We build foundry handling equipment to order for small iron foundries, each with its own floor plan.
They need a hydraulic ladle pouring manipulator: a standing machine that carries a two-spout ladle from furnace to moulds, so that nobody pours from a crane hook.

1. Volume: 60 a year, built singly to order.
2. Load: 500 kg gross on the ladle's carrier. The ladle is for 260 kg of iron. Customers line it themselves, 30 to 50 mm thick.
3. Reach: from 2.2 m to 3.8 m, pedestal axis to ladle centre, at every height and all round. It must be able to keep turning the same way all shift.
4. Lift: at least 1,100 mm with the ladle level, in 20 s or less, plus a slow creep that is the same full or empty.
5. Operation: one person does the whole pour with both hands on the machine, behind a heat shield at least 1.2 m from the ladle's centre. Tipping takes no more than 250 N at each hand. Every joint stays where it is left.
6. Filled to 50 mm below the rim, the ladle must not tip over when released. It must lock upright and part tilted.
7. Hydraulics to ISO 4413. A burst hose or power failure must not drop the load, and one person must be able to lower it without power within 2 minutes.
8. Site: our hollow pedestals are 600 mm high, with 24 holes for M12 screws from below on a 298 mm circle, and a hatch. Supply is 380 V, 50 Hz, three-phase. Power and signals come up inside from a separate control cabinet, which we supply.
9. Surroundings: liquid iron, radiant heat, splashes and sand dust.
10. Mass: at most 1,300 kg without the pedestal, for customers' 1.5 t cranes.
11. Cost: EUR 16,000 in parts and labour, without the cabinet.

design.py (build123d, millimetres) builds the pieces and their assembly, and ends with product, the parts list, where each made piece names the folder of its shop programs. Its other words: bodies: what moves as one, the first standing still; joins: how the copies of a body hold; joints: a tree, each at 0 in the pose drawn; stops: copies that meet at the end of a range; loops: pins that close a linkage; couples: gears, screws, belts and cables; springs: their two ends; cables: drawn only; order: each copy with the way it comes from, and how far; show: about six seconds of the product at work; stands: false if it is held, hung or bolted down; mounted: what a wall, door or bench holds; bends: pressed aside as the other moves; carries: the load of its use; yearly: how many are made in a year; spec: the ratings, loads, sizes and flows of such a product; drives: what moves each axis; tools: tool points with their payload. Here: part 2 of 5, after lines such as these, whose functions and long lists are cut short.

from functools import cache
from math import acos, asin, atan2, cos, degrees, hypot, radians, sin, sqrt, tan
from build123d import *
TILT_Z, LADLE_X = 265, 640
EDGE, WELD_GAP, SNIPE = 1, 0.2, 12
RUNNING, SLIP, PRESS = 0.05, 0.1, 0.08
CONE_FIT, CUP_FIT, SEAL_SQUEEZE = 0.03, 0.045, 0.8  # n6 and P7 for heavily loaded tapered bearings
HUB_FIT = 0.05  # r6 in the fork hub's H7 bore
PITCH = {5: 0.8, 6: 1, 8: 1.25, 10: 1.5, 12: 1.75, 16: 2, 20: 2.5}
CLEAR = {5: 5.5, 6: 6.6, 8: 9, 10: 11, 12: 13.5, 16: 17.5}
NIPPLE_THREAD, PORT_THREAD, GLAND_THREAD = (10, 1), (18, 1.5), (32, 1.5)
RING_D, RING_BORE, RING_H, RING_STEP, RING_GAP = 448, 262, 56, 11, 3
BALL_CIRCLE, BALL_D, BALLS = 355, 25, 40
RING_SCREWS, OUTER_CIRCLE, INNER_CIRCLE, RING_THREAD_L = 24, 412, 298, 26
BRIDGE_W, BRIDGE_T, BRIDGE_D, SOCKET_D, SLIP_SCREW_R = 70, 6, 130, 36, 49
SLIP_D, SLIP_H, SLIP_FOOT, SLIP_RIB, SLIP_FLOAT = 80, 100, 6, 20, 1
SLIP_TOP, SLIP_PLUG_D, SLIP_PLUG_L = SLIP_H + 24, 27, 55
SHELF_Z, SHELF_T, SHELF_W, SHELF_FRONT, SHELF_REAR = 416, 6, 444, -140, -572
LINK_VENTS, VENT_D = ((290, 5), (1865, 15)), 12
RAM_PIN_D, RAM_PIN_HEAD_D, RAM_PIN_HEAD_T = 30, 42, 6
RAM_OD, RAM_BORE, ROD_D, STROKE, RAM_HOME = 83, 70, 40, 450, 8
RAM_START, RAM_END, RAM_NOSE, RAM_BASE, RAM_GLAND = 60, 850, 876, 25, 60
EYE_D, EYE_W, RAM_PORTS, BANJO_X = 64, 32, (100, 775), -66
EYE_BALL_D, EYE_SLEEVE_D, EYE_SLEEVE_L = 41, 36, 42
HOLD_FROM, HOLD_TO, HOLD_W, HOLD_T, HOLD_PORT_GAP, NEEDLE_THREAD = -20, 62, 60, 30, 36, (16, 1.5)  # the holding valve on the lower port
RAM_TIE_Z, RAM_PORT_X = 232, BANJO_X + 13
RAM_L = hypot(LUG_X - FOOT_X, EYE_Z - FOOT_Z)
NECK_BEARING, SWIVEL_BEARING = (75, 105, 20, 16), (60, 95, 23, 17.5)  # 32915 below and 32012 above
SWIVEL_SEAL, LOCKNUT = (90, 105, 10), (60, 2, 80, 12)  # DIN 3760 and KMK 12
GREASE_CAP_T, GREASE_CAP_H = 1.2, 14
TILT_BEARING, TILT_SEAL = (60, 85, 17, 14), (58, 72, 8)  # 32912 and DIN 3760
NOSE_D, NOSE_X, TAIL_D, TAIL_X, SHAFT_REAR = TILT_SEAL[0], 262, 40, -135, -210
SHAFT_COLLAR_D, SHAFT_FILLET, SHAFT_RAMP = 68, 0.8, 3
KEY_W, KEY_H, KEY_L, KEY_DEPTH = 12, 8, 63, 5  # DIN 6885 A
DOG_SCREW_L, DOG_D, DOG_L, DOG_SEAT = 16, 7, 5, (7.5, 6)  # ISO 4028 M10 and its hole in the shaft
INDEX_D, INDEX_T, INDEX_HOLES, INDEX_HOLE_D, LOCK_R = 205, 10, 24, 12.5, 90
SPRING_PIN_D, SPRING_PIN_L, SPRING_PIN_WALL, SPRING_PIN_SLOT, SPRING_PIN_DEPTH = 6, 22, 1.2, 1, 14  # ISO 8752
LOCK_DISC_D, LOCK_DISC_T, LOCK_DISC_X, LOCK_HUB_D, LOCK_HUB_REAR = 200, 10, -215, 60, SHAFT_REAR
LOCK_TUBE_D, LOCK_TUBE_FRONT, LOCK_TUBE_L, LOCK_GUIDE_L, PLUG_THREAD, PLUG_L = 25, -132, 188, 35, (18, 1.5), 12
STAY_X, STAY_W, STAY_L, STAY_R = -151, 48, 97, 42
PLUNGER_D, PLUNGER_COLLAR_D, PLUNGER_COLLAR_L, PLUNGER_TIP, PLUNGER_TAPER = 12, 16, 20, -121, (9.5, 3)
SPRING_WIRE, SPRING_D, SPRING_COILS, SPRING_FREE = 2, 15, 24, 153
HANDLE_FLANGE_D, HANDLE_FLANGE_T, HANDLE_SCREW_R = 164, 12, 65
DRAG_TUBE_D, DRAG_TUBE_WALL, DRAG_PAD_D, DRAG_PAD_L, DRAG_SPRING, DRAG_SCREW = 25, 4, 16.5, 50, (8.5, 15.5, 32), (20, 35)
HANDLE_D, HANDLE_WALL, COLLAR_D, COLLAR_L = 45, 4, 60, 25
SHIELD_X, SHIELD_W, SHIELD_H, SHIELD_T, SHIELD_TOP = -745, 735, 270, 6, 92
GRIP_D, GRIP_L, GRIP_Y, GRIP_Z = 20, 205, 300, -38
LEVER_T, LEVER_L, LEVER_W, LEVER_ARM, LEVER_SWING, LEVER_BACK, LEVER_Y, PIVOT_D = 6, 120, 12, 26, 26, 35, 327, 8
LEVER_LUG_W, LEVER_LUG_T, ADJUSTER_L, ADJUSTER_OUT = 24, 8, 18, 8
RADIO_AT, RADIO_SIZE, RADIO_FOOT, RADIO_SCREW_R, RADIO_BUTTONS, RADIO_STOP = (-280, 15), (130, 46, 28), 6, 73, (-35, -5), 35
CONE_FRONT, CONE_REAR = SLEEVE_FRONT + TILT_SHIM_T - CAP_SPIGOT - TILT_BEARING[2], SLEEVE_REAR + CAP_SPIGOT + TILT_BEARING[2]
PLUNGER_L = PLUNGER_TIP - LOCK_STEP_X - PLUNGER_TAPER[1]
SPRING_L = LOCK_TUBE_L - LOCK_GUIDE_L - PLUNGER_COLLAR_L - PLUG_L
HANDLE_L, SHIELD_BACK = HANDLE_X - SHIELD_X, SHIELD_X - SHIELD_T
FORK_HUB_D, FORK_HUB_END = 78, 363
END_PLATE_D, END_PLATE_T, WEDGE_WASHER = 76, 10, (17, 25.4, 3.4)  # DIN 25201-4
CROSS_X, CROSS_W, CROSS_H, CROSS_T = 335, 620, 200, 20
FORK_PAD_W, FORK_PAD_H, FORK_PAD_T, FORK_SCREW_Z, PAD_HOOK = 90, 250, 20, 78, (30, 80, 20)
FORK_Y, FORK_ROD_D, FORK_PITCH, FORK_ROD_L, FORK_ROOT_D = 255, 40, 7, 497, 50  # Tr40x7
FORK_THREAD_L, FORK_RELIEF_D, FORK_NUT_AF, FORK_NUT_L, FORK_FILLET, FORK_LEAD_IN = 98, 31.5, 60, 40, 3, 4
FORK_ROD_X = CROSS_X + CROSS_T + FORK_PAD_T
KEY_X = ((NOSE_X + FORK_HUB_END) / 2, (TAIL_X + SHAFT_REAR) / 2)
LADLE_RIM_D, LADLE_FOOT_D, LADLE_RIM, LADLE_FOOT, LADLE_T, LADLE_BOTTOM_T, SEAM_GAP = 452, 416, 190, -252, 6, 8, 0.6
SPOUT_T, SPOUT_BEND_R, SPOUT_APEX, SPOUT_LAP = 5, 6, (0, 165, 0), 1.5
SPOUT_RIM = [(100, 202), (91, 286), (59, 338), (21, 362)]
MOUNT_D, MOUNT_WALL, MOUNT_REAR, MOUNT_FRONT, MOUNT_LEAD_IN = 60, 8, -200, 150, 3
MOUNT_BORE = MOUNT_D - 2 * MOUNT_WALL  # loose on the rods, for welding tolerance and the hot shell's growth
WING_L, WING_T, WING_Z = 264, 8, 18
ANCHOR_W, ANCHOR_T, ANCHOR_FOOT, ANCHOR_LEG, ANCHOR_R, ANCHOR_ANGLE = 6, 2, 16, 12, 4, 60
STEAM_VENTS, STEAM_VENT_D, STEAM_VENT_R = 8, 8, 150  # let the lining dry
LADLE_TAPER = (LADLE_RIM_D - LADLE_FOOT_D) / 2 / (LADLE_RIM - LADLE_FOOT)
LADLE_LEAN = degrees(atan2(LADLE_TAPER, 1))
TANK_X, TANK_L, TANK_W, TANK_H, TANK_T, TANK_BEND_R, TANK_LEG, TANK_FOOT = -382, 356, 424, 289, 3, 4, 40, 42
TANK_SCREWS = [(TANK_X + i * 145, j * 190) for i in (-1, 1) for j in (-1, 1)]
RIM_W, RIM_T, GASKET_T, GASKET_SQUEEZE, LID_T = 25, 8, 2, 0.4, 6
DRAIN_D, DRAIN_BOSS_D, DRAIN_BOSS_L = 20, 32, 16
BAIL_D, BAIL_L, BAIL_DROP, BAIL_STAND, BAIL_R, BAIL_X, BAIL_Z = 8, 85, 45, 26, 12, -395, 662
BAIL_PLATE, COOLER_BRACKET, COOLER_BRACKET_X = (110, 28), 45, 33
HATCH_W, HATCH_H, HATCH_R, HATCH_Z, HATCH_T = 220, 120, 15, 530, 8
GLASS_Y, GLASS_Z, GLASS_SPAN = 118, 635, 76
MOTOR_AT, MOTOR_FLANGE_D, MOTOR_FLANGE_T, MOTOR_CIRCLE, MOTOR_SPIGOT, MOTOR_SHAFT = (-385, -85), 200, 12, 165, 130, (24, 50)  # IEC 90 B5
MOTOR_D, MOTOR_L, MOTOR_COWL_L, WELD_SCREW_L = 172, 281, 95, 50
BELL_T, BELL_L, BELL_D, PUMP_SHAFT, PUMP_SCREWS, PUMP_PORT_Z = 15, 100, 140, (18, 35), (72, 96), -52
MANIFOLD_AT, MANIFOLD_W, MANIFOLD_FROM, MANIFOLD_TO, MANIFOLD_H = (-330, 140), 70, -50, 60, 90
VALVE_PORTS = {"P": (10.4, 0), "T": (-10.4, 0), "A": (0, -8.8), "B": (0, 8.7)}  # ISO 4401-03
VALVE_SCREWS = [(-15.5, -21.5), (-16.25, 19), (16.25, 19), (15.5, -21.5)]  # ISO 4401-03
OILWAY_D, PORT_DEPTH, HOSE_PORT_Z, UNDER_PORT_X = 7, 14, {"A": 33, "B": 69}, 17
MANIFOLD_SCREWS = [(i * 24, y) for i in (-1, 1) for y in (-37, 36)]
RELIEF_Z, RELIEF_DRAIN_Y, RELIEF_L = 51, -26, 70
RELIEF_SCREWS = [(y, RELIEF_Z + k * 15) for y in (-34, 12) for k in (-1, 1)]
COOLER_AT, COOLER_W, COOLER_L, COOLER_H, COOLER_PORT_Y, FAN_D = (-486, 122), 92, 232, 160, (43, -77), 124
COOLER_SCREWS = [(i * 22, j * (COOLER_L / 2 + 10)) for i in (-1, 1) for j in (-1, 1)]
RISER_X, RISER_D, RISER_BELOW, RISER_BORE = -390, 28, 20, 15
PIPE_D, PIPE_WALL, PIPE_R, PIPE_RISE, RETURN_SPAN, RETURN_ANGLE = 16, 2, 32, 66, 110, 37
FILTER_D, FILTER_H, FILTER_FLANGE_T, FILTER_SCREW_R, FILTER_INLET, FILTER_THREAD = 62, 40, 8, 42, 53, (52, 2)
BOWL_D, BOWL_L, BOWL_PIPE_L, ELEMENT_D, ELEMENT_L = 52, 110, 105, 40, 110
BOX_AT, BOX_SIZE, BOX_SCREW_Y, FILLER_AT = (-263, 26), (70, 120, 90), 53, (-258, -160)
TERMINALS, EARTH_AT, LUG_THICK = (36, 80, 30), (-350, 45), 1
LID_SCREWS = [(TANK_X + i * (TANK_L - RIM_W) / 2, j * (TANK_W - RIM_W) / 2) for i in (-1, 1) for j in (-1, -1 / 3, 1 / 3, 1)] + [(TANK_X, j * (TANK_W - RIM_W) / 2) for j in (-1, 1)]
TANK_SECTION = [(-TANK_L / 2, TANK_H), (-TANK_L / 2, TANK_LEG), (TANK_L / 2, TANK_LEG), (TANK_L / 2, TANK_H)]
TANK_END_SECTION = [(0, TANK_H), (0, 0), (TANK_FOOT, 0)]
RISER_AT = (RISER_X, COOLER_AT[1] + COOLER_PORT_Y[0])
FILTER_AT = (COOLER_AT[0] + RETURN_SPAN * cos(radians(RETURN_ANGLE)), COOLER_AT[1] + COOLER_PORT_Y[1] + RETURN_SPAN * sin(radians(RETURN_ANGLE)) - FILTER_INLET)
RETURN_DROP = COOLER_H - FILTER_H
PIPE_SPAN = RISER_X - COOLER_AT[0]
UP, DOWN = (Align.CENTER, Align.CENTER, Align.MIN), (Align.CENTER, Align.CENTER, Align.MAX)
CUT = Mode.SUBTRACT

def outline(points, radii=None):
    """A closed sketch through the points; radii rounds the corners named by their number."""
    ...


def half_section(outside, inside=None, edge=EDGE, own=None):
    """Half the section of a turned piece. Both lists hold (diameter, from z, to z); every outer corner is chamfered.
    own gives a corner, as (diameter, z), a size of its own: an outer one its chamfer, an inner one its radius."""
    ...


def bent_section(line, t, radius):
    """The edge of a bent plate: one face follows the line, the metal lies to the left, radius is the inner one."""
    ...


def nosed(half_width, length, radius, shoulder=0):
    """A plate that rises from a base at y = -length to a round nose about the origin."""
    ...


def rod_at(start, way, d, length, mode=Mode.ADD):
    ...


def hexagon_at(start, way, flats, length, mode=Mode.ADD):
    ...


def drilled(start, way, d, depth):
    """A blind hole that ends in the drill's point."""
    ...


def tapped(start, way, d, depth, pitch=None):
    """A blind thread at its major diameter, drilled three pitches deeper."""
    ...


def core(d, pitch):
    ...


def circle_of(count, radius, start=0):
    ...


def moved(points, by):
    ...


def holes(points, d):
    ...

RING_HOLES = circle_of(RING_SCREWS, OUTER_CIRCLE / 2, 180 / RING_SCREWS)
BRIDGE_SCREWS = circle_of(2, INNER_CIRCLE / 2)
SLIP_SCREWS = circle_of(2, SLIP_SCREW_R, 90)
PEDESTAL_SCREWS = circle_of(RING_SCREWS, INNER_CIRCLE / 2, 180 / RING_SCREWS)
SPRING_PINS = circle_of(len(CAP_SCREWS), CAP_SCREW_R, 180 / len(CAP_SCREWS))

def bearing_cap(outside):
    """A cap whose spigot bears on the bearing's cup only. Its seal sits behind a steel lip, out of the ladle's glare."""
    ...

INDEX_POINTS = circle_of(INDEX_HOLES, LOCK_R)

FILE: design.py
def make_index_disc():
    """Hardened against the lock pin's blows. Spring pins between its screws take the lock's torque into the sleeve"""
    with BuildPart() as part:
        add(bearing_cap([(INDEX_D, 0, INDEX_T)]))
        holes(INDEX_POINTS, INDEX_HOLE_D)
        holes(SPRING_PINS, SPRING_PIN_D)
    return part.part


# ---------------------------------------------------------------- tilt shaft, lock and handle

SET_SCREW_X = KEY_X[1]
DRAG_AT, *HANDLE_SCREWS = circle_of(6, HANDLE_SCREW_R, 210)
TILT_SEATS = [(TILT_BEARING[0] + CONE_FIT, z, z + TILT_BEARING[2] + 1) for z in (CONE_REAR - TILT_BEARING[2] - 1, CONE_FRONT)]
TILT_LANDS = [(NOSE_D + CONE_FIT, TAIL_X, TILT_SEATS[0][1] - SHAFT_RAMP), (NOSE_D + HUB_FIT, TILT_SEATS[1][2] + SHAFT_RAMP, FORK_HUB_END)]


def make_tilt_shaft():
    """Runs without a step from the front bearing into the fork's hub: 140 MPa at rated load. One size of key clocks both hubs."""
    (rear, front), tail = TILT_SEATS, TAIL_D - SLIP
    with BuildPart() as part:
        revolve(half_section([(tail, SHAFT_REAR, TAIL_X), TILT_LANDS[0], rear, (SHAFT_COLLAR_D, CONE_REAR, CONE_FRONT), front, TILT_LANDS[1]],
                             edge=0.6, own={corner: SHAFT_FILLET for corner in ((tail, TAIL_X), rear[::2], front[:2])}), Axis.Z)
        tapped((0, 0, FORK_HUB_END), (0, 0, -1), 16, 30)
        drilled((0, -TAIL_D / 2, SET_SCREW_X), (0, 1, 0), *DOG_SEAT)
        for z, d in zip(KEY_X, (NOSE_D, TAIL_D)):
            with BuildSketch(Plane((0, d / 2 - KEY_DEPTH, z), x_dir=(0, 0, 1), z_dir=(0, 1, 0))):
                SlotOverall(KEY_L, KEY_W)
            extrude(amount=KEY_H, mode=CUT)
    return part.part


def keyed_hub(outside, bore, start, end):
    with BuildPart() as part:
        revolve(half_section([(outside, start, end)], [(bore, start, end)]), Axis.Z)
        with Locations((0, 0, start)):
            Box(keyway_top(bore), KEY_W, end - start, align=(Align.MIN, Align.CENTER, Align.MIN), mode=CUT)
    return part.part


def keyway_top(bore):
    return bore / 2 + KEY_H - KEY_DEPTH + 0.3


def make_fork_hub():
    """Pressed on until it is flush with the shaft's end; a set screw bears on its key."""
    with BuildPart() as part:
        add(keyed_hub(FORK_HUB_D, NOSE_D, NOSE_X, FORK_HUB_END))
        rod_at((0, 0, KEY_X[0]), (1, 0, 0), 10, FORK_HUB_D, CUT)
    return part.part


def make_lock_hub():
    with BuildPart() as part:
        add(keyed_hub(LOCK_HUB_D, TAIL_D, LOCK_HUB_REAR, TAIL_X))
        rod_at((0, 0, SET_SCREW_X), (-1, 0, 0), 10, LOCK_HUB_D, CUT)
    return part.part


def lock_plate(shape):
    """A plate on the lock hub, with a notch for the lock tube."""
    with BuildPart() as part:
        with BuildSketch():
            add(shape)
            Circle(LOCK_HUB_D / 2 + WELD_GAP, mode=CUT)
            with Locations((LOCK_R, 0)):
                Circle(LOCK_TUBE_D / 2 + WELD_GAP, mode=CUT)
                Rectangle(LOCK_TUBE_D, LOCK_TUBE_D + 2 * WELD_GAP, align=(Align.MIN, Align.CENTER), mode=CUT)
        extrude(amount=LOCK_DISC_T)
    return part.part


def make_lock_disc():
    with BuildPart() as part:
        add(lock_plate(Face(Wire.make_circle(LOCK_DISC_D / 2))))
        holes(HANDLE_SCREWS, 10)
        holes([DRAG_AT], DRAG_SCREW[0] + 1)
    return part.part


def make_lock_stay():  # holds the lock tube's nose, close behind the index disc
    return lock_plate(nosed(STAY_W / 2, STAY_L, STAY_R).rotate(Axis.Z, 90))


def make_handle_flange():
    with BuildPart() as part:
        Cylinder(HANDLE_FLANGE_D / 2, HANDLE_FLANGE_T, align=UP)
        holes([(LOCK_R, 0)], LOCK_TUBE_D + SNIPE)
        holes(HANDLE_SCREWS, CLEAR[10])
        holes([DRAG_AT], DRAG_SCREW[0])
        Hole(VENT_D / 2)
    return part.part


def make_drag_tube():
    return tube(DRAG_TUBE_D, DRAG_TUBE_WALL, LOCK_TUBE_FRONT - LOCK_DISC_X - LOCK_DISC_T)


def make_drag_pad():
    """Pressed on the index disc with 430 N, it drags with 9 N m: the full ladle stays upright with the pin out"""
    with BuildPart() as part:
        revolve(half_section([(DRAG_PAD_D, 0, DRAG_PAD_L)], edge=0.5), Axis.Z)
    return part.part


def make_lock_tube():
    with BuildPart() as part:
        revolve(half_section([(LOCK_TUBE_D, 0, LOCK_TUBE_L)], edge=0.5), Axis.Z)
        Hole((PLUNGER_D + 0.1) / 2)
        rod_at((0, 0, 0), (0, 0, 1), core(*PLUG_THREAD), LOCK_TUBE_L - LOCK_GUIDE_L, CUT)
        rod_at((0, 0, 0), (0, 0, 1), PLUG_THREAD[0], PLUG_L + 3, CUT)
    return part.part


def make_lock_pin():
    """A ladle that falls back one hole strikes it with 15.3 kN at most, 2 from its guide: 453 MPa. Its spring asks 23 to 32 N at the lever's tip."""
    with BuildPart() as part:
        revolve(half_section([(PLUNGER_COLLAR_D, -PLUNGER_COLLAR_L, 0), (PLUNGER_D, 0, PLUNGER_L)], edge=0.3, own={(PLUNGER_D, PLUNGER_L): 0}), Axis.Z)
        with Locations((0, 0, PLUNGER_L)):
            Cone(PLUNGER_D / 2, PLUNGER_TAPER[0] / 2, PLUNGER_TAPER[1], align=UP)
        tapped((0, 0, -PLUNGER_COLLAR_L), (0, 0, 1), 5, 10)  # takes the cable's threaded end
    return part.part


def make_lock_spring():
    with BuildPart() as part:
        Cylinder(SPRING_D / 2, SPRING_L, align=UP)
        Hole(SPRING_D / 2 - SPRING_WIRE)
    return part.part


def tube(d, wall, length):
    with BuildPart() as part:
        Cylinder(d / 2, length, align=UP)
        Hole(d / 2 - wall)
    return part.part


def washer(bore, d, t):
    return tube(d, (d - bore) / 2, t)


def make_handle_tube():
    return tube(HANDLE_D, HANDLE_WALL, HANDLE_L)


def make_handle_collar():
    with BuildPart() as part:
        revolve(half_section([(COLLAR_D, 0, COLLAR_L)], [(HANDLE_D + WELD_GAP, 0, COLLAR_L)], 0.5), Axis.Z)
    return part.part


CABLE_Y = LEVER_Y + LEVER_ARM * cos(radians(LEVER_SWING / 2))
RADIO_SCREWS = circle_of(2, RADIO_SCREW_R)


def make_shield():
    with BuildPart() as part:
        with BuildSketch():
            with Locations((0, SHIELD_TOP - SHIELD_H / 2)):
                RectangleRounded(SHIELD_W, SHIELD_H, 3)
        extrude(amount=SHIELD_T)
        holes([(CABLE_Y, GRIP_Z)], 8)
        holes(moved(RADIO_SCREWS, RADIO_AT), 5)
    return part.part


def make_grip():
    with BuildPart() as part:
        revolve(half_section([(GRIP_D, 0, GRIP_L)], edge=2), Axis.Z)
    return part.part


def make_lever_lug():
    with BuildPart() as part:
        extrude(nosed(LEVER_LUG_W / 2, LEVER_BACK, LEVER_LUG_W / 2), LEVER_LUG_T)
        Hole(3)
    return part.part


LEVER_EYE = Vector(0, LEVER_ARM).rotate(Axis.Z, -LEVER_SWING / 2)


def make_lock_lever():
    """About its pivot, at rest: the heel lies on the shield, and squeezed, the blade lies on the grip."""
    reach = GRIP_Y + GRIP_D / 2 - LEVER_Y
    blade = [Vector(x, y).rotate(Axis.Z, -LEVER_SWING) for x, y in ((-12, -9), (25 - LEVER_L, -9), (12 - LEVER_L, reach), (-LEVER_L, reach), (-LEVER_L, reach + LEVER_W), (25 - LEVER_L, LEVER_W - 7), (-22, LEVER_W - 5))]
    heel = [LEVER_EYE + Vector(-9, 7), LEVER_EYE + Vector(7, 7), Vector(14, 14), Vector(LEVER_BACK, 12), Vector(LEVER_BACK, 2), Vector(8, -10)]
    with BuildPart() as part:
        extrude(outline(blade + heel, {0: 8, 1: 10, 3: 3, 4: 3, 5: 10, 6: 8, 7: 5, 8: 5, 9: 4, 10: 2, 11: 2, 12: 8}), LEVER_T)
        Hole(PIVOT_D / 2 + 0.05)
        holes([LEVER_EYE], 6)
    return part.part


# ---------------------------------------------------------------- fork

PAD_SCREWS = circle_of(2, FORK_SCREW_Z, 90)
CROSS_SCREWS = [(side * FORK_Y, z) for side in (-1, 1) for _, z in PAD_SCREWS]
FORK_COLLAR = (LADLE_X + MOUNT_REAR - FORK_ROD_X - FORK_NUT_L, LADLE_X + MOUNT_REAR - FORK_ROD_X)
FORK_RELIEF = (FORK_ROD_L - FORK_THREAD_L - 1.5 * FORK_PITCH, FORK_ROD_L - FORK_THREAD_L)
FORK_HELIX = (FORK_RELIEF[1] - FORK_PITCH / 2, FORK_THREAD_L // FORK_PITCH + 1)
THREAD_DEPTH = FORK_PITCH / 2 + 0.5
THREAD_ROOT_W = FORK_PITCH / 2 - 2 * (THREAD_DEPTH - FORK_PITCH / 4) * tan(radians(15))


def make_cross_plate():
    with BuildPart() as part:
        with BuildSketch():
            RectangleRounded(CROSS_W, CROSS_H, 3)
            Circle(FORK_HUB_D / 2 + WELD_GAP, mode=CUT)
        extrude(amount=CROSS_T)
        holes(CROSS_SCREWS, CLEAR[16])
    return part.part


def make_end_plate():  # clamped on the shaft's end, it keeps the hub on
    with BuildPart() as part:
        Cylinder(END_PLATE_D / 2, END_PLATE_T, align=UP)
        Hole(CLEAR[16] / 2)
    return part.part


def make_fork_pad():
    with BuildPart() as part:
        with BuildSketch():
            RectangleRounded(FORK_PAD_W, FORK_PAD_H, 3)
            Circle(FORK_ROOT_D / 2 + WELD_GAP, mode=CUT)
        extrude(amount=FORK_PAD_T)
        holes(PAD_SCREWS, 16)
    return part.part


def make_pad_hook():
    """Lies on the cross plate's edge, and takes the weight off the pad's screws."""
    with BuildPart() as part:
        Box(*PAD_HOOK, align=(Align.MAX, Align.CENTER, Align.MIN))
    return part.part


def fork_rod_section():
    """Along z from the pad's face. At rated load the plain root, welded from both sides, bears 60 MPa and the shank 87.
    The rear nut is a collar of the rod, so that no thread lies where it bends most"""
    (rear, front), corners = FORK_COLLAR, FORK_NUT_AF + 10
    return half_section([(FORK_ROOT_D, 6 - FORK_PAD_T, rear), (corners, rear, front), (FORK_ROD_D, front, FORK_RELIEF[0]), (FORK_RELIEF_D, *FORK_RELIEF), (FORK_ROD_D, FORK_RELIEF[1], FORK_ROD_L)],
                        own={(FORK_ROOT_D, rear): FORK_FILLET, (corners, rear): 5, (corners, front): 5, (FORK_ROD_D, front): FORK_FILLET, (FORK_ROD_D, FORK_ROD_L): FORK_LEAD_IN})


def cut_helix(root, root_w, crest, start, turns):
    """Cuts a trapezoidal groove, root_w wide at the radius root and open at the radius crest."""
    narrow, wide = root_w / 2, root_w / 2 + abs(crest - root) * tan(radians(15))
    groove = Plane.XZ * outline([(root, -narrow), (crest, -wide), (crest, wide), (root, narrow)])
    turn = Solid.sweep(groove, Edge.make_helix(FORK_PITCH, FORK_PITCH, root), is_frenet=True)
    for odd in (0, 1):
        add([Pos(0, 0, start + k * FORK_PITCH) * turn for k in range(odd, turns, 2)], mode=CUT)


def make_fork_rod():
    with BuildPart() as part:
        revolve(Rot(0, 0, 100) * fork_rod_section(), Axis.Z)
        hexagon_at((0, 0, -FORK_PAD_T), (0, 0, 1), FORK_NUT_AF, FORK_ROD_L + 2 * FORK_PAD_T, Mode.INTERSECT)
        cut_helix(FORK_ROD_D / 2 - THREAD_DEPTH, THREAD_ROOT_W, FORK_ROD_D / 2 + 0.5, *FORK_HELIX)
    return part.part


# ---------------------------------------------------------------- ladle

def ladle_r(z):
    """The shell's outer radius."""
    return LADLE_FOOT_D / 2 + LADLE_TAPER * (z - LADLE_FOOT)


def meets_shell(start, way, clear):
    """How far along the way a line from inside leaves the shell."""
    low, high = 0, 400
    for _ in range(50):
        middle = (low + high) / 2
        p = start + way * middle
        low, high = (middle, high) if hypot(p.X, p.Y) < ladle_r(p.Z) + clear else (low, middle)
    return high


@cache
def spout_facets():
    """The spout's inner face: a fan of flat facets from an apex inside the shell.
    Gives each facet's (foot, head, next head, next foot, middle of the foot, inward normal), and each fold's angle."""
    apex = Vector(SPOUT_APEX)
    rim = [Vector(x, y, LADLE_RIM) for x, y in SPOUT_RIM] + [Vector(-x, y, LADLE_RIM) for x, y in SPOUT_RIM[::-1]]
    rays = [(p - apex).normalized() for p in rim]
    normals = [a.cross(b).normalized() for a, b in zip(rays, rays[1:])]
    angles = [m.get_angle(n) for m, n in zip(normals, normals[1:])]
    lines = []
    for k in range(1, len(rim) - 1):
        setback = SPOUT_BEND_R * tan(radians(angles[k - 1] / 2))
        starts = [apex + rays[k].cross(normals[k - 1]) * setback, apex - rays[k].cross(normals[k]) * setback]
        foot = max(meets_shell(start, rays[k], WELD_GAP) for start in starts)
        lines += [(start + rays[k] * foot, start + rays[k] * (rim[k] - apex).length) for start in starts]
    corners = [rim[k] + (rim[j] - rim[k]).normalized() * meets_shell(rim[k], (rim[j] - rim[k]).normalized(), WELD_GAP) for k, j in ((0, 1), (-1, -2))]
    lines = [(corners[0], corners[0])] + lines + [(corners[1], corners[1])]
    facets = []
    for (foot, head), (next_foot, next_head), normal in zip(lines[::2], lines[1::2], normals):
        way = ((foot + next_foot) / 2 - apex).normalized()
        facets.append((foot, head, next_head, next_foot, apex + way * meets_shell(apex, way, WELD_GAP), normal))
    return facets, angles


def make_spout():
    facets, angles = spout_facets()
    with BuildPart() as part:
        for foot, head, next_head, next_foot, middle, normal in facets:
            corners = [p for p, q in zip((foot, head, next_head), (head, next_head, next_foot)) if p != q] + [next_foot]
            edges = [Edge.make_line(p, q) for p, q in zip(corners, corners[1:])] + [Edge.make_three_point_arc(next_foot, middle, foot)]
            extrude(Face(Wire(edges)), SPOUT_T, dir=-normal)
        for (_, _, head, foot, _, normal), angle in zip(facets, angles):
            fold = Face(Wire.make_polygon([foot, head, head - normal * SPOUT_T, foot - normal * SPOUT_T]))
            revolve(fold, Axis(foot + normal * SPOUT_BEND_R, head - foot), angle)
    return part.part


@cache
def notch_line():
    """The cut-out behind a spout, as (degrees from the spout's middle, z): rim, flank, corner and bottom of one side."""
    facets, _ = spout_facets()
    side, bottom = facets[0], facets[len(facets) // 2]
    points = [side[0], side[4], side[3], bottom[4]]
    return [(degrees(atan2(max(p.X - SPOUT_LAP, 0), p.Y)), p.Z + SPOUT_LAP * (k > 0)) for k, p in enumerate(points)]


def make_ladle_wall():
    inward = Vector(-LADLE_T, 0).rotate(Axis.Z, -LADLE_LEAN)
    foot, rim = Vector(ladle_r(LADLE_FOOT), LADLE_FOOT), Vector(ladle_r(LADLE_RIM), LADLE_RIM)
    with BuildPart() as part:
        revolve(Rot(0, 0, 180) * (Plane.XZ * outline([foot, rim, rim + inward, foot + inward])), Axis.Z)
        Box(LADLE_RIM_D, SEAM_GAP, -3 * LADLE_FOOT, align=(Align.MAX, Align.CENTER, Align.CENTER), mode=CUT)
        notch = Solid.make_loft([notch_wire(y) for y in (0.7 * foot.X, 1.1 * rim.X)], ruled=True)
        add([notch, notch.rotate(Axis.Z, 180)], mode=CUT)
    return part.part


def notch_edges():
    """The cut-out's edges as lists of (degrees, z), from above one rim corner round to above the other."""
    top, flank, corner, bottom = notch_line()
    through = lambda a, b, c, ts: [tuple(u * (1 - t) * (1 - 2 * t) + 4 * v * t * (1 - t) + w * t * (2 * t - 1) for u, v, w in zip(a, b, c)) for t in ts]
    side = through(top, flank, corner, [k / 5 for k in range(-1, 6)])
    return side, through(corner, bottom, (-corner[0], corner[1]), [k / 8 for k in range(9)]), [(-a, z) for a, z in side[::-1]]


def notch_wire(y):
    """The cut-out carried along the shell's normals to the plane at y, so that its edges stand square to the plate."""
    def carried(angle, z):
        radial = Vector(sin(radians(angle)), cos(radians(angle)))
        point, normal = radial * ladle_r(z) + Vector(0, 0, z), radial - Vector(0, 0, LADLE_TAPER)
        return point + normal * ((y - point.Y) / normal.Y)
    edges = [Edge.make_spline([carried(*p) for p in line], parameters=list(range(len(line)))) for line in notch_edges()]
    return Wire(edges + [Edge.make_line(edges[-1] @ 1, edges[0] @ 0)])


def make_ladle_bottom():
    with BuildPart() as part:
        Cylinder(LADLE_FOOT_D / 2, LADLE_BOTTOM_T, align=UP)
        holes(circle_of(STEAM_VENTS, STEAM_VENT_R), STEAM_VENT_D)
    return part.part


def make_ladle_mount():
    length = MOUNT_FRONT - MOUNT_REAR
    with BuildPart() as part:
        revolve(half_section([(MOUNT_D, 0, length)], [(MOUNT_BORE, 0, length)], 0.5, {(MOUNT_BORE, z): MOUNT_LEAD_IN for z in (0, length)}), Axis.Z)
    return part.part


def wing(top):
    with BuildPart() as part:
        with BuildSketch():
            Rectangle(WING_L, FORK_Y - sqrt((MOUNT_D / 2) ** 2 - WING_Z**2), align=(Align.CENTER, Align.MIN))
            Circle(ladle_r(top) + WELD_GAP, mode=CUT)
        extrude(amount=WING_T)
    return part.part


def make_upper_wing():
    return wing(WING_Z + WING_T)


def make_lower_wing():
    return wing(-WING_Z)


ANCHOR_TURN = radians(ANCHOR_ANGLE)
ANCHOR_SETBACK = ANCHOR_R * tan(ANCHOR_TURN / 2)
ANCHOR_KNEE = Vector(ANCHOR_FOOT / 2 + ANCHOR_SETBACK, ANCHOR_T / 2)
ANCHOR_TIP = ANCHOR_KNEE + Vector(cos(ANCHOR_TURN), sin(ANCHOR_TURN)) * (ANCHOR_LEG + ANCHOR_SETBACK)


def make_lining_anchor():
    """A V of flat wire that stands on its short foot at y = 0."""
    with BuildPart() as part:
        with BuildLine() as path:
            FilletPolyline(ANCHOR_TIP, ANCHOR_KNEE, (-ANCHOR_KNEE.X, ANCHOR_KNEE.Y), (-ANCHOR_TIP.X, ANCHOR_TIP.Y), radius=ANCHOR_R)
        with BuildSketch(Plane(ANCHOR_TIP, x_dir=(0, 0, 1), z_dir=ANCHOR_TIP - ANCHOR_KNEE)):
            Rectangle(ANCHOR_W, ANCHOR_T)
        sweep(path=path.line)
    return part.part


# ---------------------------------------------------------------- tank and manifold

GLASS_HOLES = [(GLASS_Y, GLASS_Z + k * GLASS_SPAN / 2) for k in (-1, 1)]
MOTOR_HOLES = circle_of(4, MOTOR_CIRCLE / 2, 45)
BOX_SCREWS = circle_of(2, BOX_SCREW_Y, 90)
FILTER_SCREWS = circle_of(2, FILTER_SCREW_R, -45)
HATCH_SCREWS = [(i * (HATCH_W + RIM_W) / 2, j * (HATCH_H + RIM_W) / 2) for i in (-1, -1 / 3, 1 / 3, 1) for j in (-1, 0, 1) if j or abs(i) == 1]


def make_tank_shell():
    with BuildPart() as part:
        extrude(bent_section(TANK_SECTION, TANK_T, TANK_BEND_R), TANK_W / 2 - TANK_T, both=True)
        for y, z in GLASS_HOLES:
            rod_at((0, z - SHELF_Z, -y), (1, 0, 0), 10.5, TANK_L, CUT)
        rod_at((0, TANK_LEG, 0), (0, 1, 0), DRAIN_D, TANK_T, CUT)
    return part.part


def make_drain_boss():
    with BuildPart() as part:
        revolve(half_section([(DRAIN_BOSS_D, 0, DRAIN_BOSS_L)], edge=0.5), Axis.Z)
        Hole(PORT_THREAD[0] / 2)
    return part.part


def make_tank_end():
    with BuildPart() as part:
        extrude(bent_section(TANK_END_SECTION, TANK_T, TANK_BEND_R), TANK_L / 2, both=True)
        for x, y in TANK_SCREWS[1::2]:
            rod_at((TANK_W / 2 - y, 0, x - TANK_X), (0, 1, 0), CLEAR[10], TANK_T, CUT)
    return part.part

def make_hatch_end():
    """Through its opening the tank is wiped out, and strainer, hoses, pump and coupling come out with the pack on its shelf"""
    with BuildPart() as part:
        add(make_tank_end())
        with BuildSketch(Plane.YZ), Locations((HATCH_Z - SHELF_Z, 0)):
            RectangleRounded(HATCH_H, HATCH_W, HATCH_R)
        extrude(amount=TANK_T, mode=CUT)
    return part.part


def hatch_plate(t, screw_hole, window=True):
    with BuildPart() as part:
        with BuildSketch():
            RectangleRounded(HATCH_W + 2 * RIM_W, HATCH_H + 2 * RIM_W, RIM_W / 2)
            if window:
                RectangleRounded(HATCH_W, HATCH_H, HATCH_R, mode=CUT)
        extrude(amount=t)
        holes(HATCH_SCREWS, screw_hole)
    return part.part


def make_hatch_frame():  # seal-welded inside and out; the wall behind it closes its threads
    return hatch_plate(RIM_T, 6)


def make_hatch_gasket():
    return hatch_plate(GASKET_T, CLEAR[6])


def make_hatch_cover():
    return hatch_plate(HATCH_T, CLEAR[6], window=False)


def make_bail_plate():
    with BuildPart() as part:
        with BuildSketch():
            RectangleRounded(*BAIL_PLATE, 3)
        extrude(amount=TANK_T)
    return part.part


def make_cooler_bracket():
    """A rib on the tank's end, under the lid's tab that carries the cooler."""
    with BuildPart() as part:
        extrude(outline([(0, 0), (0, -COOLER_BRACKET - SNIPE), (5, -COOLER_BRACKET - SNIPE), (COOLER_BRACKET, -SNIPE), (COOLER_BRACKET, 0)]), TANK_T)
    return part.part


def tank_frame(t, screw_hole):
    with BuildPart() as part:
        with BuildSketch():
            with Locations((TANK_X, 0)):
                RectangleRounded(TANK_L, TANK_W, 2)
                RectangleRounded(TANK_L - 2 * RIM_W, TANK_W - 2 * RIM_W, 5, mode=CUT)
        extrude(amount=t)
        holes(LID_SCREWS, screw_hole)
    return part.part


def make_tank_rim():
    return tank_frame(RIM_T, 8)


def make_lid_gasket():
    return tank_frame(GASKET_T, CLEAR[8])


LID_TAPPED = {6: moved(COOLER_SCREWS, COOLER_AT) + moved(FILTER_SCREWS, FILTER_AT) + [EARTH_AT], 5: moved(BOX_SCREWS, BOX_AT), 22: [FILLER_AT]}


def make_tank_lid():
    with BuildPart() as part:
        with BuildSketch():
            with Locations((TANK_X, 0)):
                RectangleRounded(TANK_L, TANK_W, 2)
            with Locations((COOLER_AT[0], COOLER_AT[1] + COOLER_L / 2 - 10)):
                RectangleRounded(COOLER_W - 20, 60, 3)  # carries the cooler's outer foot
            with Locations(MANIFOLD_AT):
                RectangleRounded(MANIFOLD_W - 6, 32, 6, mode=CUT)
        extrude(amount=LID_T)
        holes([MOTOR_AT], BELL_D + 1)
        holes(moved(MOTOR_HOLES, MOTOR_AT), 10.5)
        holes(LID_SCREWS + moved(MANIFOLD_SCREWS, MANIFOLD_AT), CLEAR[8])
        holes(moved([(0, RELIEF_DRAIN_Y)], MANIFOLD_AT), 12)
        holes([RISER_AT], RISER_D + 2 * WELD_GAP)
        holes([FILTER_AT], BOWL_D + 1)
        for d, points in LID_TAPPED.items():
            holes(points, d)
    return part.part


def make_tank_bail():
    """Along x; it stands off the wall along y and hangs down."""
    x = BAIL_L / 2
    with BuildPart() as part:
        with BuildLine() as path:
            FilletPolyline((-x, 0, 0), (-x, BAIL_STAND, 0), (-x, BAIL_STAND, -BAIL_DROP), (x, BAIL_STAND, -BAIL_DROP), (x, BAIL_STAND, 0), (x, 0, 0), radius=BAIL_R)
        with BuildSketch(Plane((-x, 0, 0), z_dir=(0, 1, 0))):
            Circle(BAIL_D / 2)
        sweep(path=path.line)
    return part.part


def make_riser():
    bottom = -LID_T - RISER_BELOW
    with BuildPart() as part:
        revolve(half_section([(RISER_D, bottom, COOLER_H)], edge=0.5), Axis.Z)
        Hole(RISER_BORE / 2)
        tapped((0, 0, COOLER_H), (0, 0, -1), PORT_THREAD[0], PORT_DEPTH, PORT_THREAD[1])
        tapped((0, 0, bottom), (0, 0, 1), PORT_THREAD[0], PORT_DEPTH, PORT_THREAD[1])
    return part.part


def oil_pipe(span, drop):
    """An inverted U from the cooler's port; its far leg ends drop below its start."""
    with BuildPart() as part:
        with BuildLine() as path:
            FilletPolyline((0, 0, 0), (0, 0, PIPE_RISE), (span, 0, PIPE_RISE), (span, 0, -drop), radius=PIPE_R)
        with BuildSketch():
            Circle(PIPE_D / 2)
            Circle(PIPE_D / 2 - PIPE_WALL, mode=CUT)
        sweep(path=path.line)
    return part.part


def make_cooler_pipe():
    return oil_pipe(PIPE_SPAN, 0)


def make_return_pipe():
    return oil_pipe(RETURN_SPAN, RETURN_DROP)


def manifold_drillings():
    """Face by face, (mouth, diameter, depth) of each oilway and (mouth, diameter, pitch, depth) of each thread"""
    top, front, port = MANIFOLD_H, MANIFOLD_W / 2, (*PORT_THREAD, PORT_DEPTH)
    floors = {"P": 16, "T": 16, **HOSE_PORT_Z}
    return {
        (0, 0, 1): ([((*VALVE_PORTS[k], top), OILWAY_D, top - floors[k]) for k in "PTAB"], [((*p, top), 5, PITCH[5], 12) for p in VALVE_SCREWS]),
        (0, 1, 0): ([((0, MANIFOLD_TO, z), OILWAY_D, MANIFOLD_TO - VALVE_PORTS[k][1]) for k, z in HOSE_PORT_Z.items()], [((0, MANIFOLD_TO, z), *port) for z in HOSE_PORT_Z.values()]),
        (1, 0, 0): ([((front, 0, RELIEF_Z), OILWAY_D, front - VALVE_PORTS["P"][0]), ((front, RELIEF_DRAIN_Y, RELIEF_Z), OILWAY_D, front)], [((front, *p), 6, PITCH[6], 12) for p in RELIEF_SCREWS]),
        (0, 0, -1): ([((0, RELIEF_DRAIN_Y, 0), OILWAY_D, RELIEF_Z)], [((x, 0, 0), *port) for x in (-UNDER_PORT_X, UNDER_PORT_X)] + [((*p, 0), 8, PITCH[8], 16) for p in MANIFOLD_SCREWS]),
    }


def make_manifold():
    with BuildPart() as part:
        with Locations((0, (MANIFOLD_FROM + MANIFOLD_TO) / 2, 0)):
            Box(MANIFOLD_W, MANIFOLD_TO - MANIFOLD_FROM, MANIFOLD_H, align=UP)
        for face, (oilways, threads) in manifold_drillings().items():
            for mouth, d, depth in oilways:
                drilled(mouth, -Vector(face), d, depth)
            for mouth, d, pitch, depth in threads:
                tapped(mouth, -Vector(face), d, depth, pitch)
    return part.part


# ---------------------------------------------------------------- standard parts

HEXAGON = {5: (8, 3.5), 6: (10, 4), 8: (13, 5.3), 10: (16, 6.4), 12: (18, 7.5), 16: (24, 10), 20: (30, 12.5)}
NUT_H = {5: 4.7, 8: 4, 10: 8.4, 12: 10.8, 20: 10}


def hexagon(flats, start, end):
    """A hexagon with its corners turned off."""
    corner = flats / sqrt(3)
    drop = (corner - flats / 2) * tan(radians(30))
    with BuildPart() as part:
        revolve(Plane.XZ * outline([(0, start), (flats / 2 - 0.1, start), (corner + 0.1, start + drop), (corner + 0.1, end - drop), (flats / 2 - 0.1, end), (0, end)]), Axis.Z)
        hexagon_at((0, 0, start), (0, 0, 1), flats, end - start, Mode.INTERSECT)
    return part.part


def shank(d, length):
    revolve(Plane.XZ * outline([(0, 0), (0, -length), (d / 2 - 0.6, -length), (d / 2, 0.6 - length), (d / 2, 0)]), Axis.Z)


def hexagon_screw(d, length):  # ISO 4017
    with BuildPart() as part:
        add(hexagon(HEXAGON[d][0], 0, HEXAGON[d][1]))
        shank(d, length)
    return part.part


def make_ring_screw():  # DIN 6921 M12 x 40
    with BuildPart() as part:
        revolve(Plane.XZ * outline([(0, 0), (13, 0), (13, 1.8), (8, 4), (0, 4)]), Axis.Z)
        add(hexagon(16, 2, 11.5))
        shank(12, 40)
    return part.part


def socket_screw(d, length):  # ISO 4762
    head, key = {5: (8.5, 4), 6: (10, 5), 8: (13, 6), 10: (16, 8)}[d]
    with BuildPart() as part:
        Cylinder(head / 2, d, align=UP)
        chamfer(part.edges().sort_by(Axis.Z)[-1], d / 10)
        hexagon_at((0, 0, d), (0, 0, -1), key, 0.55 * d, CUT)
        shank(d, length)
    return part.part


def countersunk_screw(d, length):  # ISO 10642
    with BuildPart() as part:
        Cone(d / 2, 1.12 * d, 0.62 * d, align=DOWN)
        shank(d, length)
        hexagon_at((0, 0, 0), (0, 0, -1), d - 2, 0.4 * d, CUT)
    return part.part


def set_screw(d, length):  # ISO 4026
    with BuildPart() as part:
        shank(d, length)
        hexagon_at((0, 0, 0), (0, 0, -1), d / 2, 0.4 * length, CUT)
    return part.part


def make_dog_screw():  # ISO 4028
    with BuildPart() as part:
        revolve(half_section([(DOG_D, -DOG_SCREW_L, DOG_L - DOG_SCREW_L), (10, DOG_L - DOG_SCREW_L, 0)], edge=0.4), Axis.Z)
        hexagon_at((0, 0, 0), (0, 0, -1), 5, 4, CUT)
    return part.part


def make_weld_screw():  # DIN 34817
    with BuildPart() as part:
        Cylinder(11, 4, align=UP)
        shank(10, WELD_SCREW_L)
    return part.part


def make_drain_plug():  # DIN 908, with a captive sealing ring
    with BuildPart() as part:
        revolve(half_section([(PORT_THREAD[0], -12, 0), (24, 0, 4)], edge=0.6), Axis.Z)
        hexagon_at((0, 0, 4), (0, 0, -1), 8, 7.5, CUT)
    return part.part


def make_buffer_screw():  # ISO 7380-2 M6 x 16
    with BuildPart() as part:
        revolve(Plane.XZ * outline([(0, 0), (6.8, 0), (6.8, 1.2), (5, 1.2), (3, 3.3), (0, 3.3)], {4: 1.5}), Axis.Z)
        hexagon_at((0, 0, 3.3), (0, 0, -1), 4, 2, CUT)
        shank(6, 16)
    return part.part


def make_transmitter():
    """Stands off the shield on two feet. Up and down lie under the thumb of the hand on the grip, the stop button beside them"""
    length, width, height = RADIO_SIZE
    face = RADIO_FOOT / 2 + height
    with BuildPart() as part:
        with BuildSketch(Plane.XY.offset(RADIO_FOOT / 2)):
            RectangleRounded(length, width, 10)
        extrude(amount=height)
        fillet(part.edges().group_by(Axis.Z)[-1], 3)
        with BuildSketch(), Locations(*circle_of(2, length / 2)):
            SlotOverall(30, 14)
        extrude(amount=RADIO_FOOT)
        holes(RADIO_SCREWS, CLEAR[5])
        for x in RADIO_BUTTONS:
            rod_at((x, 0, face), (0, 0, 1), 20, 5)
        rod_at((RADIO_STOP, 0, face), (0, 0, 1), 16, 8)
        rod_at((RADIO_STOP, 0, face + 8), (0, 0, 1), 30, 8)
    return part.part


def make_earth_lug():  # DIN 46234
    with BuildPart() as part:
        with BuildSketch():
            Circle(6)
            Rectangle(14, 5, align=(Align.MIN, Align.CENTER))
            Circle(3.25, mode=CUT)
        extrude(amount=LUG_THICK)
        rod_at((11, 0, 3), (1, 0, 0), 5.8, 9)
        rod_at((11, 0, 3), (1, 0, 0), 4.2, 9, CUT)
    return part.part


def nylon_nut(d):  # ISO 7040
    with BuildPart() as part:
        add(nut(d))
        revolve(half_section([(HEXAGON[d][0] - 1, NUT_H[d], NUT_H[d] + 0.3 * d)], [(d, NUT_H[d], NUT_H[d] + 0.3 * d)], 0.9), Axis.Z)
    return part.part


def nut(d):  # ISO 4032; M8 and M20 are the thin ones, ISO 4035
    with BuildPart() as part:
        add(hexagon(HEXAGON[d][0], 0, NUT_H[d]))
        Hole(d / 2)
    return part.part


NUT_SCREW_Z = 3.25 * FORK_PITCH


def make_fork_nut():  # DIN 103, with a tapped hole for its locking screw
    bore = (FORK_ROD_D - FORK_PITCH) / 2
    with BuildPart() as part:
        add(hexagon(FORK_NUT_AF, 0, FORK_NUT_L))
        Cylinder(bore, FORK_NUT_L, rotation=(0, 0, 100), align=UP, mode=CUT)
        cut_helix(bore + THREAD_DEPTH, THREAD_ROOT_W + 0.2, bore - 0.5, -FORK_PITCH, FORK_NUT_L // FORK_PITCH + 3)
        rod_at((0, 0, NUT_SCREW_Z), (0, 1, 0), 10, FORK_NUT_AF, CUT)
    return part.part


def make_pivot_screw():  # ISO 7379
    with BuildPart() as part:
        revolve(half_section([(6, -LEVER_LUG_T, 0), (PIVOT_D, 0, LEVER_T + 0.3), (13, LEVER_T + 0.3, LEVER_T + 5.8)], edge=0.3), Axis.Z)
        hexagon_at((0, 0, LEVER_T + 5.8), (0, 0, -1), 4, 3, CUT)
    return part.part


def make_grease_nipple():  # DIN 71412 A
    with BuildPart() as part:
        add(hexagon(11, 0, 4))
        revolve(half_section([(NIPPLE_THREAD[0], -6, 0), (5, 0, 8), (6.5, 8, 12)], edge=0.6), Axis.Z)
        Hole(1)
    return part.part


def make_key():  # DIN 6885 A
    with BuildPart() as part:
        with BuildSketch():
            SlotOverall(KEY_L - 0.1, KEY_W - 0.02)
        extrude(amount=KEY_H)
    return part.part


def make_spring_pin():  # ISO 8752, as fitted
    with BuildPart() as part:
        revolve(half_section([(SPRING_PIN_D, -SPRING_PIN_L, 0)], edge=0.5), Axis.Z)
        Hole(SPRING_PIN_D / 2 - SPRING_PIN_WALL)
        Box(SPRING_PIN_D, SPRING_PIN_SLOT, SPRING_PIN_L, align=(Align.MIN, Align.CENTER, Align.MAX), mode=CUT)
    return part.part


def raceways(size):
    """A tapered bearing's raceway radii, the cone's at its back face and the cup's at its wide end, and the cup's slope."""
    bore, outside = size[:2]
    return bore / 2 + 0.42 * (outside - bore) / 2, outside / 2 - 1, tan(radians(14))


def bearing_cone(size):
    """Inner ring with its rollers, standing on its back face."""
    bore, _, width, cup = size
    inner, outer, slope = raceways(size)
    foot, head = width - cup + 0.5, width - 2.5
    lane = [((inner - 0.18 * z), (outer - slope * (z - width + cup) - 0.15)) for z in (foot, head)]
    middle = [Vector((a + b) / 2 - 0.15, 0, z) for (a, b), z in zip(lane, (foot + 0.8, head))]
    with BuildPart() as part:
        revolve(Plane.XZ * outline([(bore / 2, 1.5), (bore / 2 + 1.5, 0), (inner + 2, 0), (inner + 2, foot), (lane[0][0], foot), (lane[1][0], head), (lane[1][0], width), (bore / 2 + 1, width), (bore / 2, width - 1)]), Axis.Z)
        with PolarLocations(0, 18), Locations(Plane(middle[0], z_dir=middle[1] - middle[0])):
            Cone((lane[0][1] - lane[0][0]) / 2, (lane[1][1] - lane[1][0]) / 2, (middle[1] - middle[0]).length, align=UP)
    return part.part


def bearing_cup(size):
    _, outside, width, cup = size
    _, outer, slope = raceways(size)
    with BuildPart() as part:
        revolve(Plane.XZ * outline([(outer, width - cup), (outside / 2, width - cup), (outside / 2, width - 1.2), (outside / 2 - 1.2, width), (outer - slope * cup, width)]), Axis.Z)
    return part.part


def lip_seal(size):  # DIN 3760, its closed face at z = 0
    shaft, outside, width = size[0] / 2, size[1] / 2, size[2]
    with BuildPart() as part:
        revolve(Plane.XZ * outline([(shaft + 1, 0), (outside, 0), (outside, width), (outside - 2, width), (outside - 2, 2), (shaft + 3.5, 2), (shaft + 3.5, width - 2), (shaft + 1, width - 2), (shaft, width - 3.5), (shaft + 1, 2)]), Axis.Z)
    return part.part


def make_locknut():
    d, _, outside, height = LOCKNUT
    with BuildPart() as part:
        revolve(half_section([(outside - 7, 0, 2), (outside, 2, height)], [(d, 0, height)], 0.5), Axis.Z)
        with PolarLocations(outside / 2, 4):
            Box(6, 7, height, align=UP, mode=CUT)
    return part.part


def make_grease_cap():
    """Its skirt is pressed into the barrel's mouth, up to its bead at z = 0."""
    d, t, skirt = SWIVEL_BEARING[1], GREASE_CAP_T, -6
    with BuildPart() as part:
        revolve(half_section([(d, skirt, 0), (d + 5, 0, 2 * t), (d, 2 * t, GREASE_CAP_H)], edge=0.4, own={(d, GREASE_CAP_H): 5}), Axis.Z)
        revolve(half_section([(d - 2 * t, skirt, GREASE_CAP_H - t)], edge=0, own={(d - 2 * t, GREASE_CAP_H - t): 4.3}), Axis.Z, mode=CUT)
        Hole(1)
    return part.part


def raceway():
    with Locations((0, 0, RING_H / 2)):
        Torus(BALL_CIRCLE / 2, BALL_D / 2 + 0.15, mode=CUT)


def make_slewing_ring_inner():
    height = RING_H - RING_STEP
    with BuildPart() as part:
        revolve(half_section([(BALL_CIRCLE - RING_GAP, 0, height)], [(RING_BORE, 0, height)]), Axis.Z)
        with Locations((0, 0, RING_H / 2)), PolarLocations(BALL_CIRCLE / 2, BALLS):
            Sphere(BALL_D / 2, rotation=(0, 0, 180))
        for x, y in PEDESTAL_SCREWS:
            rod_at((x, y, 0), (0, 0, 1), 12, RING_THREAD_L, CUT)
        for x, y in BRIDGE_SCREWS:
            rod_at((x, y, height), (0, 0, -1), 5, 14, CUT)
    return part.part


def make_slewing_ring_outer():
    with BuildPart() as part:
        revolve(half_section([(RING_D, RING_STEP, RING_H)], [(BALL_CIRCLE + RING_GAP, RING_STEP, RING_H)]), Axis.Z)
        raceway()
        with Locations(*[(x, y, RING_H) for x, y in RING_HOLES]):
            Hole(6, RING_THREAD_L)
    return part.part


def make_slip_ring_stator():
    """Hangs under the bridge, and comes out downward; its keyed twelve-pole socket looks into the pedestal."""
    with BuildPart() as part:
        revolve(half_section([(SOCKET_D, -38, 0), (2 * SLIP_SCREW_R + 14, 0, SLIP_FOOT), (30, SLIP_FOOT, SLIP_FOOT + 10), (SLIP_D - 30, SLIP_FOOT + 10, SLIP_H)], edge=0.5), Axis.Z)
        rod_at((0, 0, -38), (0, 0, 1), SOCKET_D - 6, 16, CUT)
        with Locations((SOCKET_D / 2 - 3.5, 0, -38)):
            Box(3, 3, 16, align=UP)
        for x, y in circle_of(9, 10, 20) + circle_of(3, 4):
            rod_at((x, y, -22), (0, 0, -1), 2, 10)
        holes(SLIP_SCREWS, CLEAR[5])
    return part.part


def make_slip_ring_rotor():
    with BuildPart() as part:
        revolve(half_section([(SLIP_D, SLIP_FOOT + 0.1, SLIP_H + 8), (24, SLIP_H + 8, SLIP_TOP)]), Axis.Z)
        rod_at((0, 0, 0), (0, 0, 1), 30.1, SLIP_H, CUT)
        rod_at((0, 0, SLIP_FOOT + 9.9), (0, 0, 1), SLIP_D - 29.8, SLIP_H - SLIP_FOOT - 9.8, CUT)
        with Locations((SLIP_D / 2 + 5, 0, SLIP_FOOT + RING_STEP)):
            Box(16, SLIP_RIB, 24, align=UP)
    return part.part


def make_slip_ring_plug():
    """Keyed, on the rotor's socket; small enough to be let down through the gland's hole and the column."""
    with BuildPart() as part:
        revolve(half_section([(SLIP_PLUG_D, -10, 12), (SLIP_PLUG_D - 3, 12, SLIP_PLUG_L)], [(24, -10, 0), (14.2, 0, SLIP_PLUG_L)], 0.5), Axis.Z)
        rod_at((0, 0, 0), (0, 0, 1), 16, 25)
    return part.part


def make_column_gland():
    with BuildPart() as part:
        add(hexagon(36, 0, 6))
        add(hexagon(36, 8, 24))
        revolve(half_section([(GLAND_THREAD[0], -10, 8), (30, 8, 29)], edge=0.6), Axis.Z)
        Hole(7.1)
    return part.part


def adjuster(d, thread_l, flats):
    """The hollow screw that a Bowden cable's sheath stops in."""
    with BuildPart() as part:
        add(hexagon(flats, 0, 6))
        revolve(half_section([(d, -thread_l, 0), (9, 0, 18)], edge=0.5), Axis.Z)
        Hole(1.2)
        rod_at((0, 0, 18), (0, 0, -1), 5.4, 10, CUT)
    return part.part


# ---------------------------------------------------------------- cylinder, along z from its foot pin

RAM_FLOOR, RAM_CEILING = RAM_START + RAM_BASE, RAM_END - RAM_GLAND
PISTON_FROM = RAM_FLOOR + RAM_HOME
PISTON_TO = RAM_CEILING - STROKE + RAM_HOME
PISTON_L, SEAL_W = 70, 10


def cylinder_eye(z, neck_to):
    """An eye with a spherical bearing and its two spacer sleeves, drawn as one"""
    with Locations((0, 0, z)):
        Sphere(EYE_BALL_D / 2)
    rod_at((0, -EYE_W / 2, z), (0, 1, 0), EYE_D, EYE_W)
    rod_at((0, -EYE_SLEEVE_L / 2, z), (0, 1, 0), EYE_SLEEVE_D, EYE_SLEEVE_L)
    rod_at((0, 0, neck_to), (0, 0, z - neck_to), ROD_D + 2, abs(neck_to - z) - EYE_BALL_D / 2 - 2)
    rod_at((0, -EYE_SLEEVE_L / 2, z), (0, 1, 0), RAM_PIN_D, EYE_SLEEVE_L, CUT)


def make_cylinder_barrel():
    with BuildPart() as part:
        revolve(half_section([(RAM_OD, RAM_START, RAM_END), (ROD_D + 16, RAM_END, RAM_NOSE)], edge=2), Axis.Z)
        cylinder_eye(0, RAM_START)
        for z in RAM_PORTS:
            rod_at((0, 0, z), (-1, 0, 0), 30, -RAM_PORT_X)
            rod_at((RAM_PORT_X, 0, z), (1, 0, 0), PORT_THREAD[0], PORT_DEPTH, CUT)
            rod_at((0, 0, z), (-1, 0, 0), 10, RAM_OD, CUT)
        rod_at((0, 0, RAM_FLOOR), (0, 0, 1), RAM_BORE, RAM_CEILING - RAM_FLOOR, CUT)
        rod_at((0, 0, RAM_CEILING), (0, 0, 1), ROD_D + 0.1, RAM_NOSE, CUT)
        for z in (RAM_END - 25, RAM_NOSE - 14):
            rod_at((0, 0, z), (0, 0, 1), ROD_D + 10, SEAL_W, CUT)
    return part.part


def make_piston_rod():
    """Piston, stop tube and rod."""
    seal = PISTON_FROM + (PISTON_L - SEAL_W) / 2
    with BuildPart() as part:
        revolve(half_section([(ROD_D, PISTON_FROM, PISTON_FROM + 15), (RAM_BORE - 0.1, PISTON_FROM + 15, seal), (RAM_BORE - 10, seal, seal + SEAL_W), (RAM_BORE - 0.1, seal + SEAL_W, PISTON_FROM + PISTON_L),
                              (ROD_D + 14, PISTON_FROM + PISTON_L, PISTON_TO), (ROD_D, PISTON_TO, RAM_L - 40)], edge=0.5), Axis.Z)
    return part.part


def make_rod_eye():
    with BuildPart() as part:
        cylinder_eye(RAM_L, RAM_L - 40)
    return part.part


def seal_ring(outside):
    return tube(outside, 5 + SEAL_SQUEEZE, SEAL_W - 2)


HOLD_PORTS = [((0, HOLD_W / 2, HOLD_T / 2), Vector(0, 1, 0)), ((HOLD_PORT_GAP, HOLD_W / 2, HOLD_T / 2), Vector(0, 1, 0)), ((HOLD_TO, 0, HOLD_T / 2), Vector(1, 0, 0))]
NEEDLE_AT = (0, -HOLD_W / 2, HOLD_T / 2)


def make_check_valve():
    """Counterbalance valve, bolted straight on the cylinder's lower port, so that no hose holds the load. Line A flows in freely;
    oil comes back only while line B, which passes through to the rod's side, is under pressure"""
    with BuildPart() as part:
        with BuildSketch(), Locations(((HOLD_FROM + HOLD_TO) / 2, 0)):
            RectangleRounded(HOLD_TO - HOLD_FROM, HOLD_W, 2)
        extrude(amount=HOLD_T)
        cartridge_head((HOLD_PORT_GAP, -HOLD_W / 2, HOLD_T / 2), (0, -1, 0))
        Hole(PORT_THREAD[0] / 2 + SLIP)
        for mouth, out in HOLD_PORTS:
            rod_at(mouth, -out, PORT_THREAD[0], PORT_DEPTH, CUT)
        for mouth, out in HOLD_PORTS[1:]:
            rod_at(mouth, -out, OILWAY_D + out.X, HOLD_W / 2 + 5, CUT)
        rod_at(NEEDLE_AT, (0, 1, 0), NEEDLE_THREAD[0], PORT_DEPTH, CUT)
        rod_at(NEEDLE_AT, (0, 1, 0), OILWAY_D, HOLD_W / 2, CUT)
    return part.part


def make_hollow_screw():
    with BuildPart() as part:
        add(hexagon(24, 0, 9))
        shank(PORT_THREAD[0], HOLD_T + 12)
        rod_at((0, 0, -8), (0, 0, -1), 9, HOLD_T + 12, CUT)
        rod_at((0, -HOLD_W / 2, -HOLD_T / 2), (0, 1, 0), OILWAY_D, HOLD_W, CUT)
    return part.part


def make_lowering_valve():
    """Opened by its knob, it lets the cylinder's foot past the counterbalance valve into line A, which the centred spool vents to the tank:
    without power the full ladle comes down at 23 mm/s"""
    with BuildPart() as part:
        add(hexagon(22, 0, 8))
        revolve(half_section([(NEEDLE_THREAD[0], -12, 0), (10, 0, 18), (26, 18, 30)], edge=0.6), Axis.Z)
    return part.part


def make_banjo():
    """A banjo hose end with its hollow screw: the screw points to -z, the hose leaves along +x."""
    with BuildPart() as part:
        revolve(half_section([(PORT_THREAD[0], -12, 0), (28, 0, 26)], edge=2), Axis.Z)
        add(hexagon(22, 26, 34))
        rod_at((0, 0, 13), (1, 0, 0), 14, 26)
        rod_at((26, 0, 13), (1, 0, 0), 22, 30)
        rod_at((0, 0, -12), (0, 0, 1), 9, 29, CUT)
        rod_at((0, 0, 13), (1, 0, 0), 8, 56, CUT)
    return part.part


def cable_tie(circles):
    """A strap drawn round two circles (x, diameter), with its head."""
    def loop(grow):
        (a, r), (b, s) = [(x, d / 2 + grow) for x, d in circles]
        lean = asin((r - s) / (b - a))
        u, v = Vector(sin(lean), cos(lean)), Vector(sin(lean), -cos(lean))
        p, q = Vector(a, 0), Vector(b, 0)
        return Face(Wire([Edge.make_three_point_arc(p + u * r, (a - r, 0), p + v * r), Edge.make_line(p + v * r, q + v * s), Edge.make_three_point_arc(q + v * s, (b + s, 0), q + u * s), Edge.make_line(q + u * s, p + u * r)]))
    with BuildPart() as part:
        extrude(loop(1.5), 4, both=True)
        with Locations((circles[1][0] + circles[1][1] / 2 + 3, 0)):
            Box(6, 8, 10)
        extrude(loop(0), 6, both=True, mode=CUT)
    return part.part


# ---------------------------------------------------------------- power pack units

def key_on(d, start, end, mode=Mode.ADD):
    """A shaft's parallel key, or the hub's way for it."""
    with Locations((0, 0, start)):
        Box(d / 2 + 3, 8 if d > 20 else 6, end - start, align=(Align.MIN, Align.CENTER, Align.MIN), mode=mode)


FRAME_D, FRAME_TOP, CORE_FROM, CORE_TO, AIR_GAP_D = 140, MOTOR_L - 58, 65, 170, 80
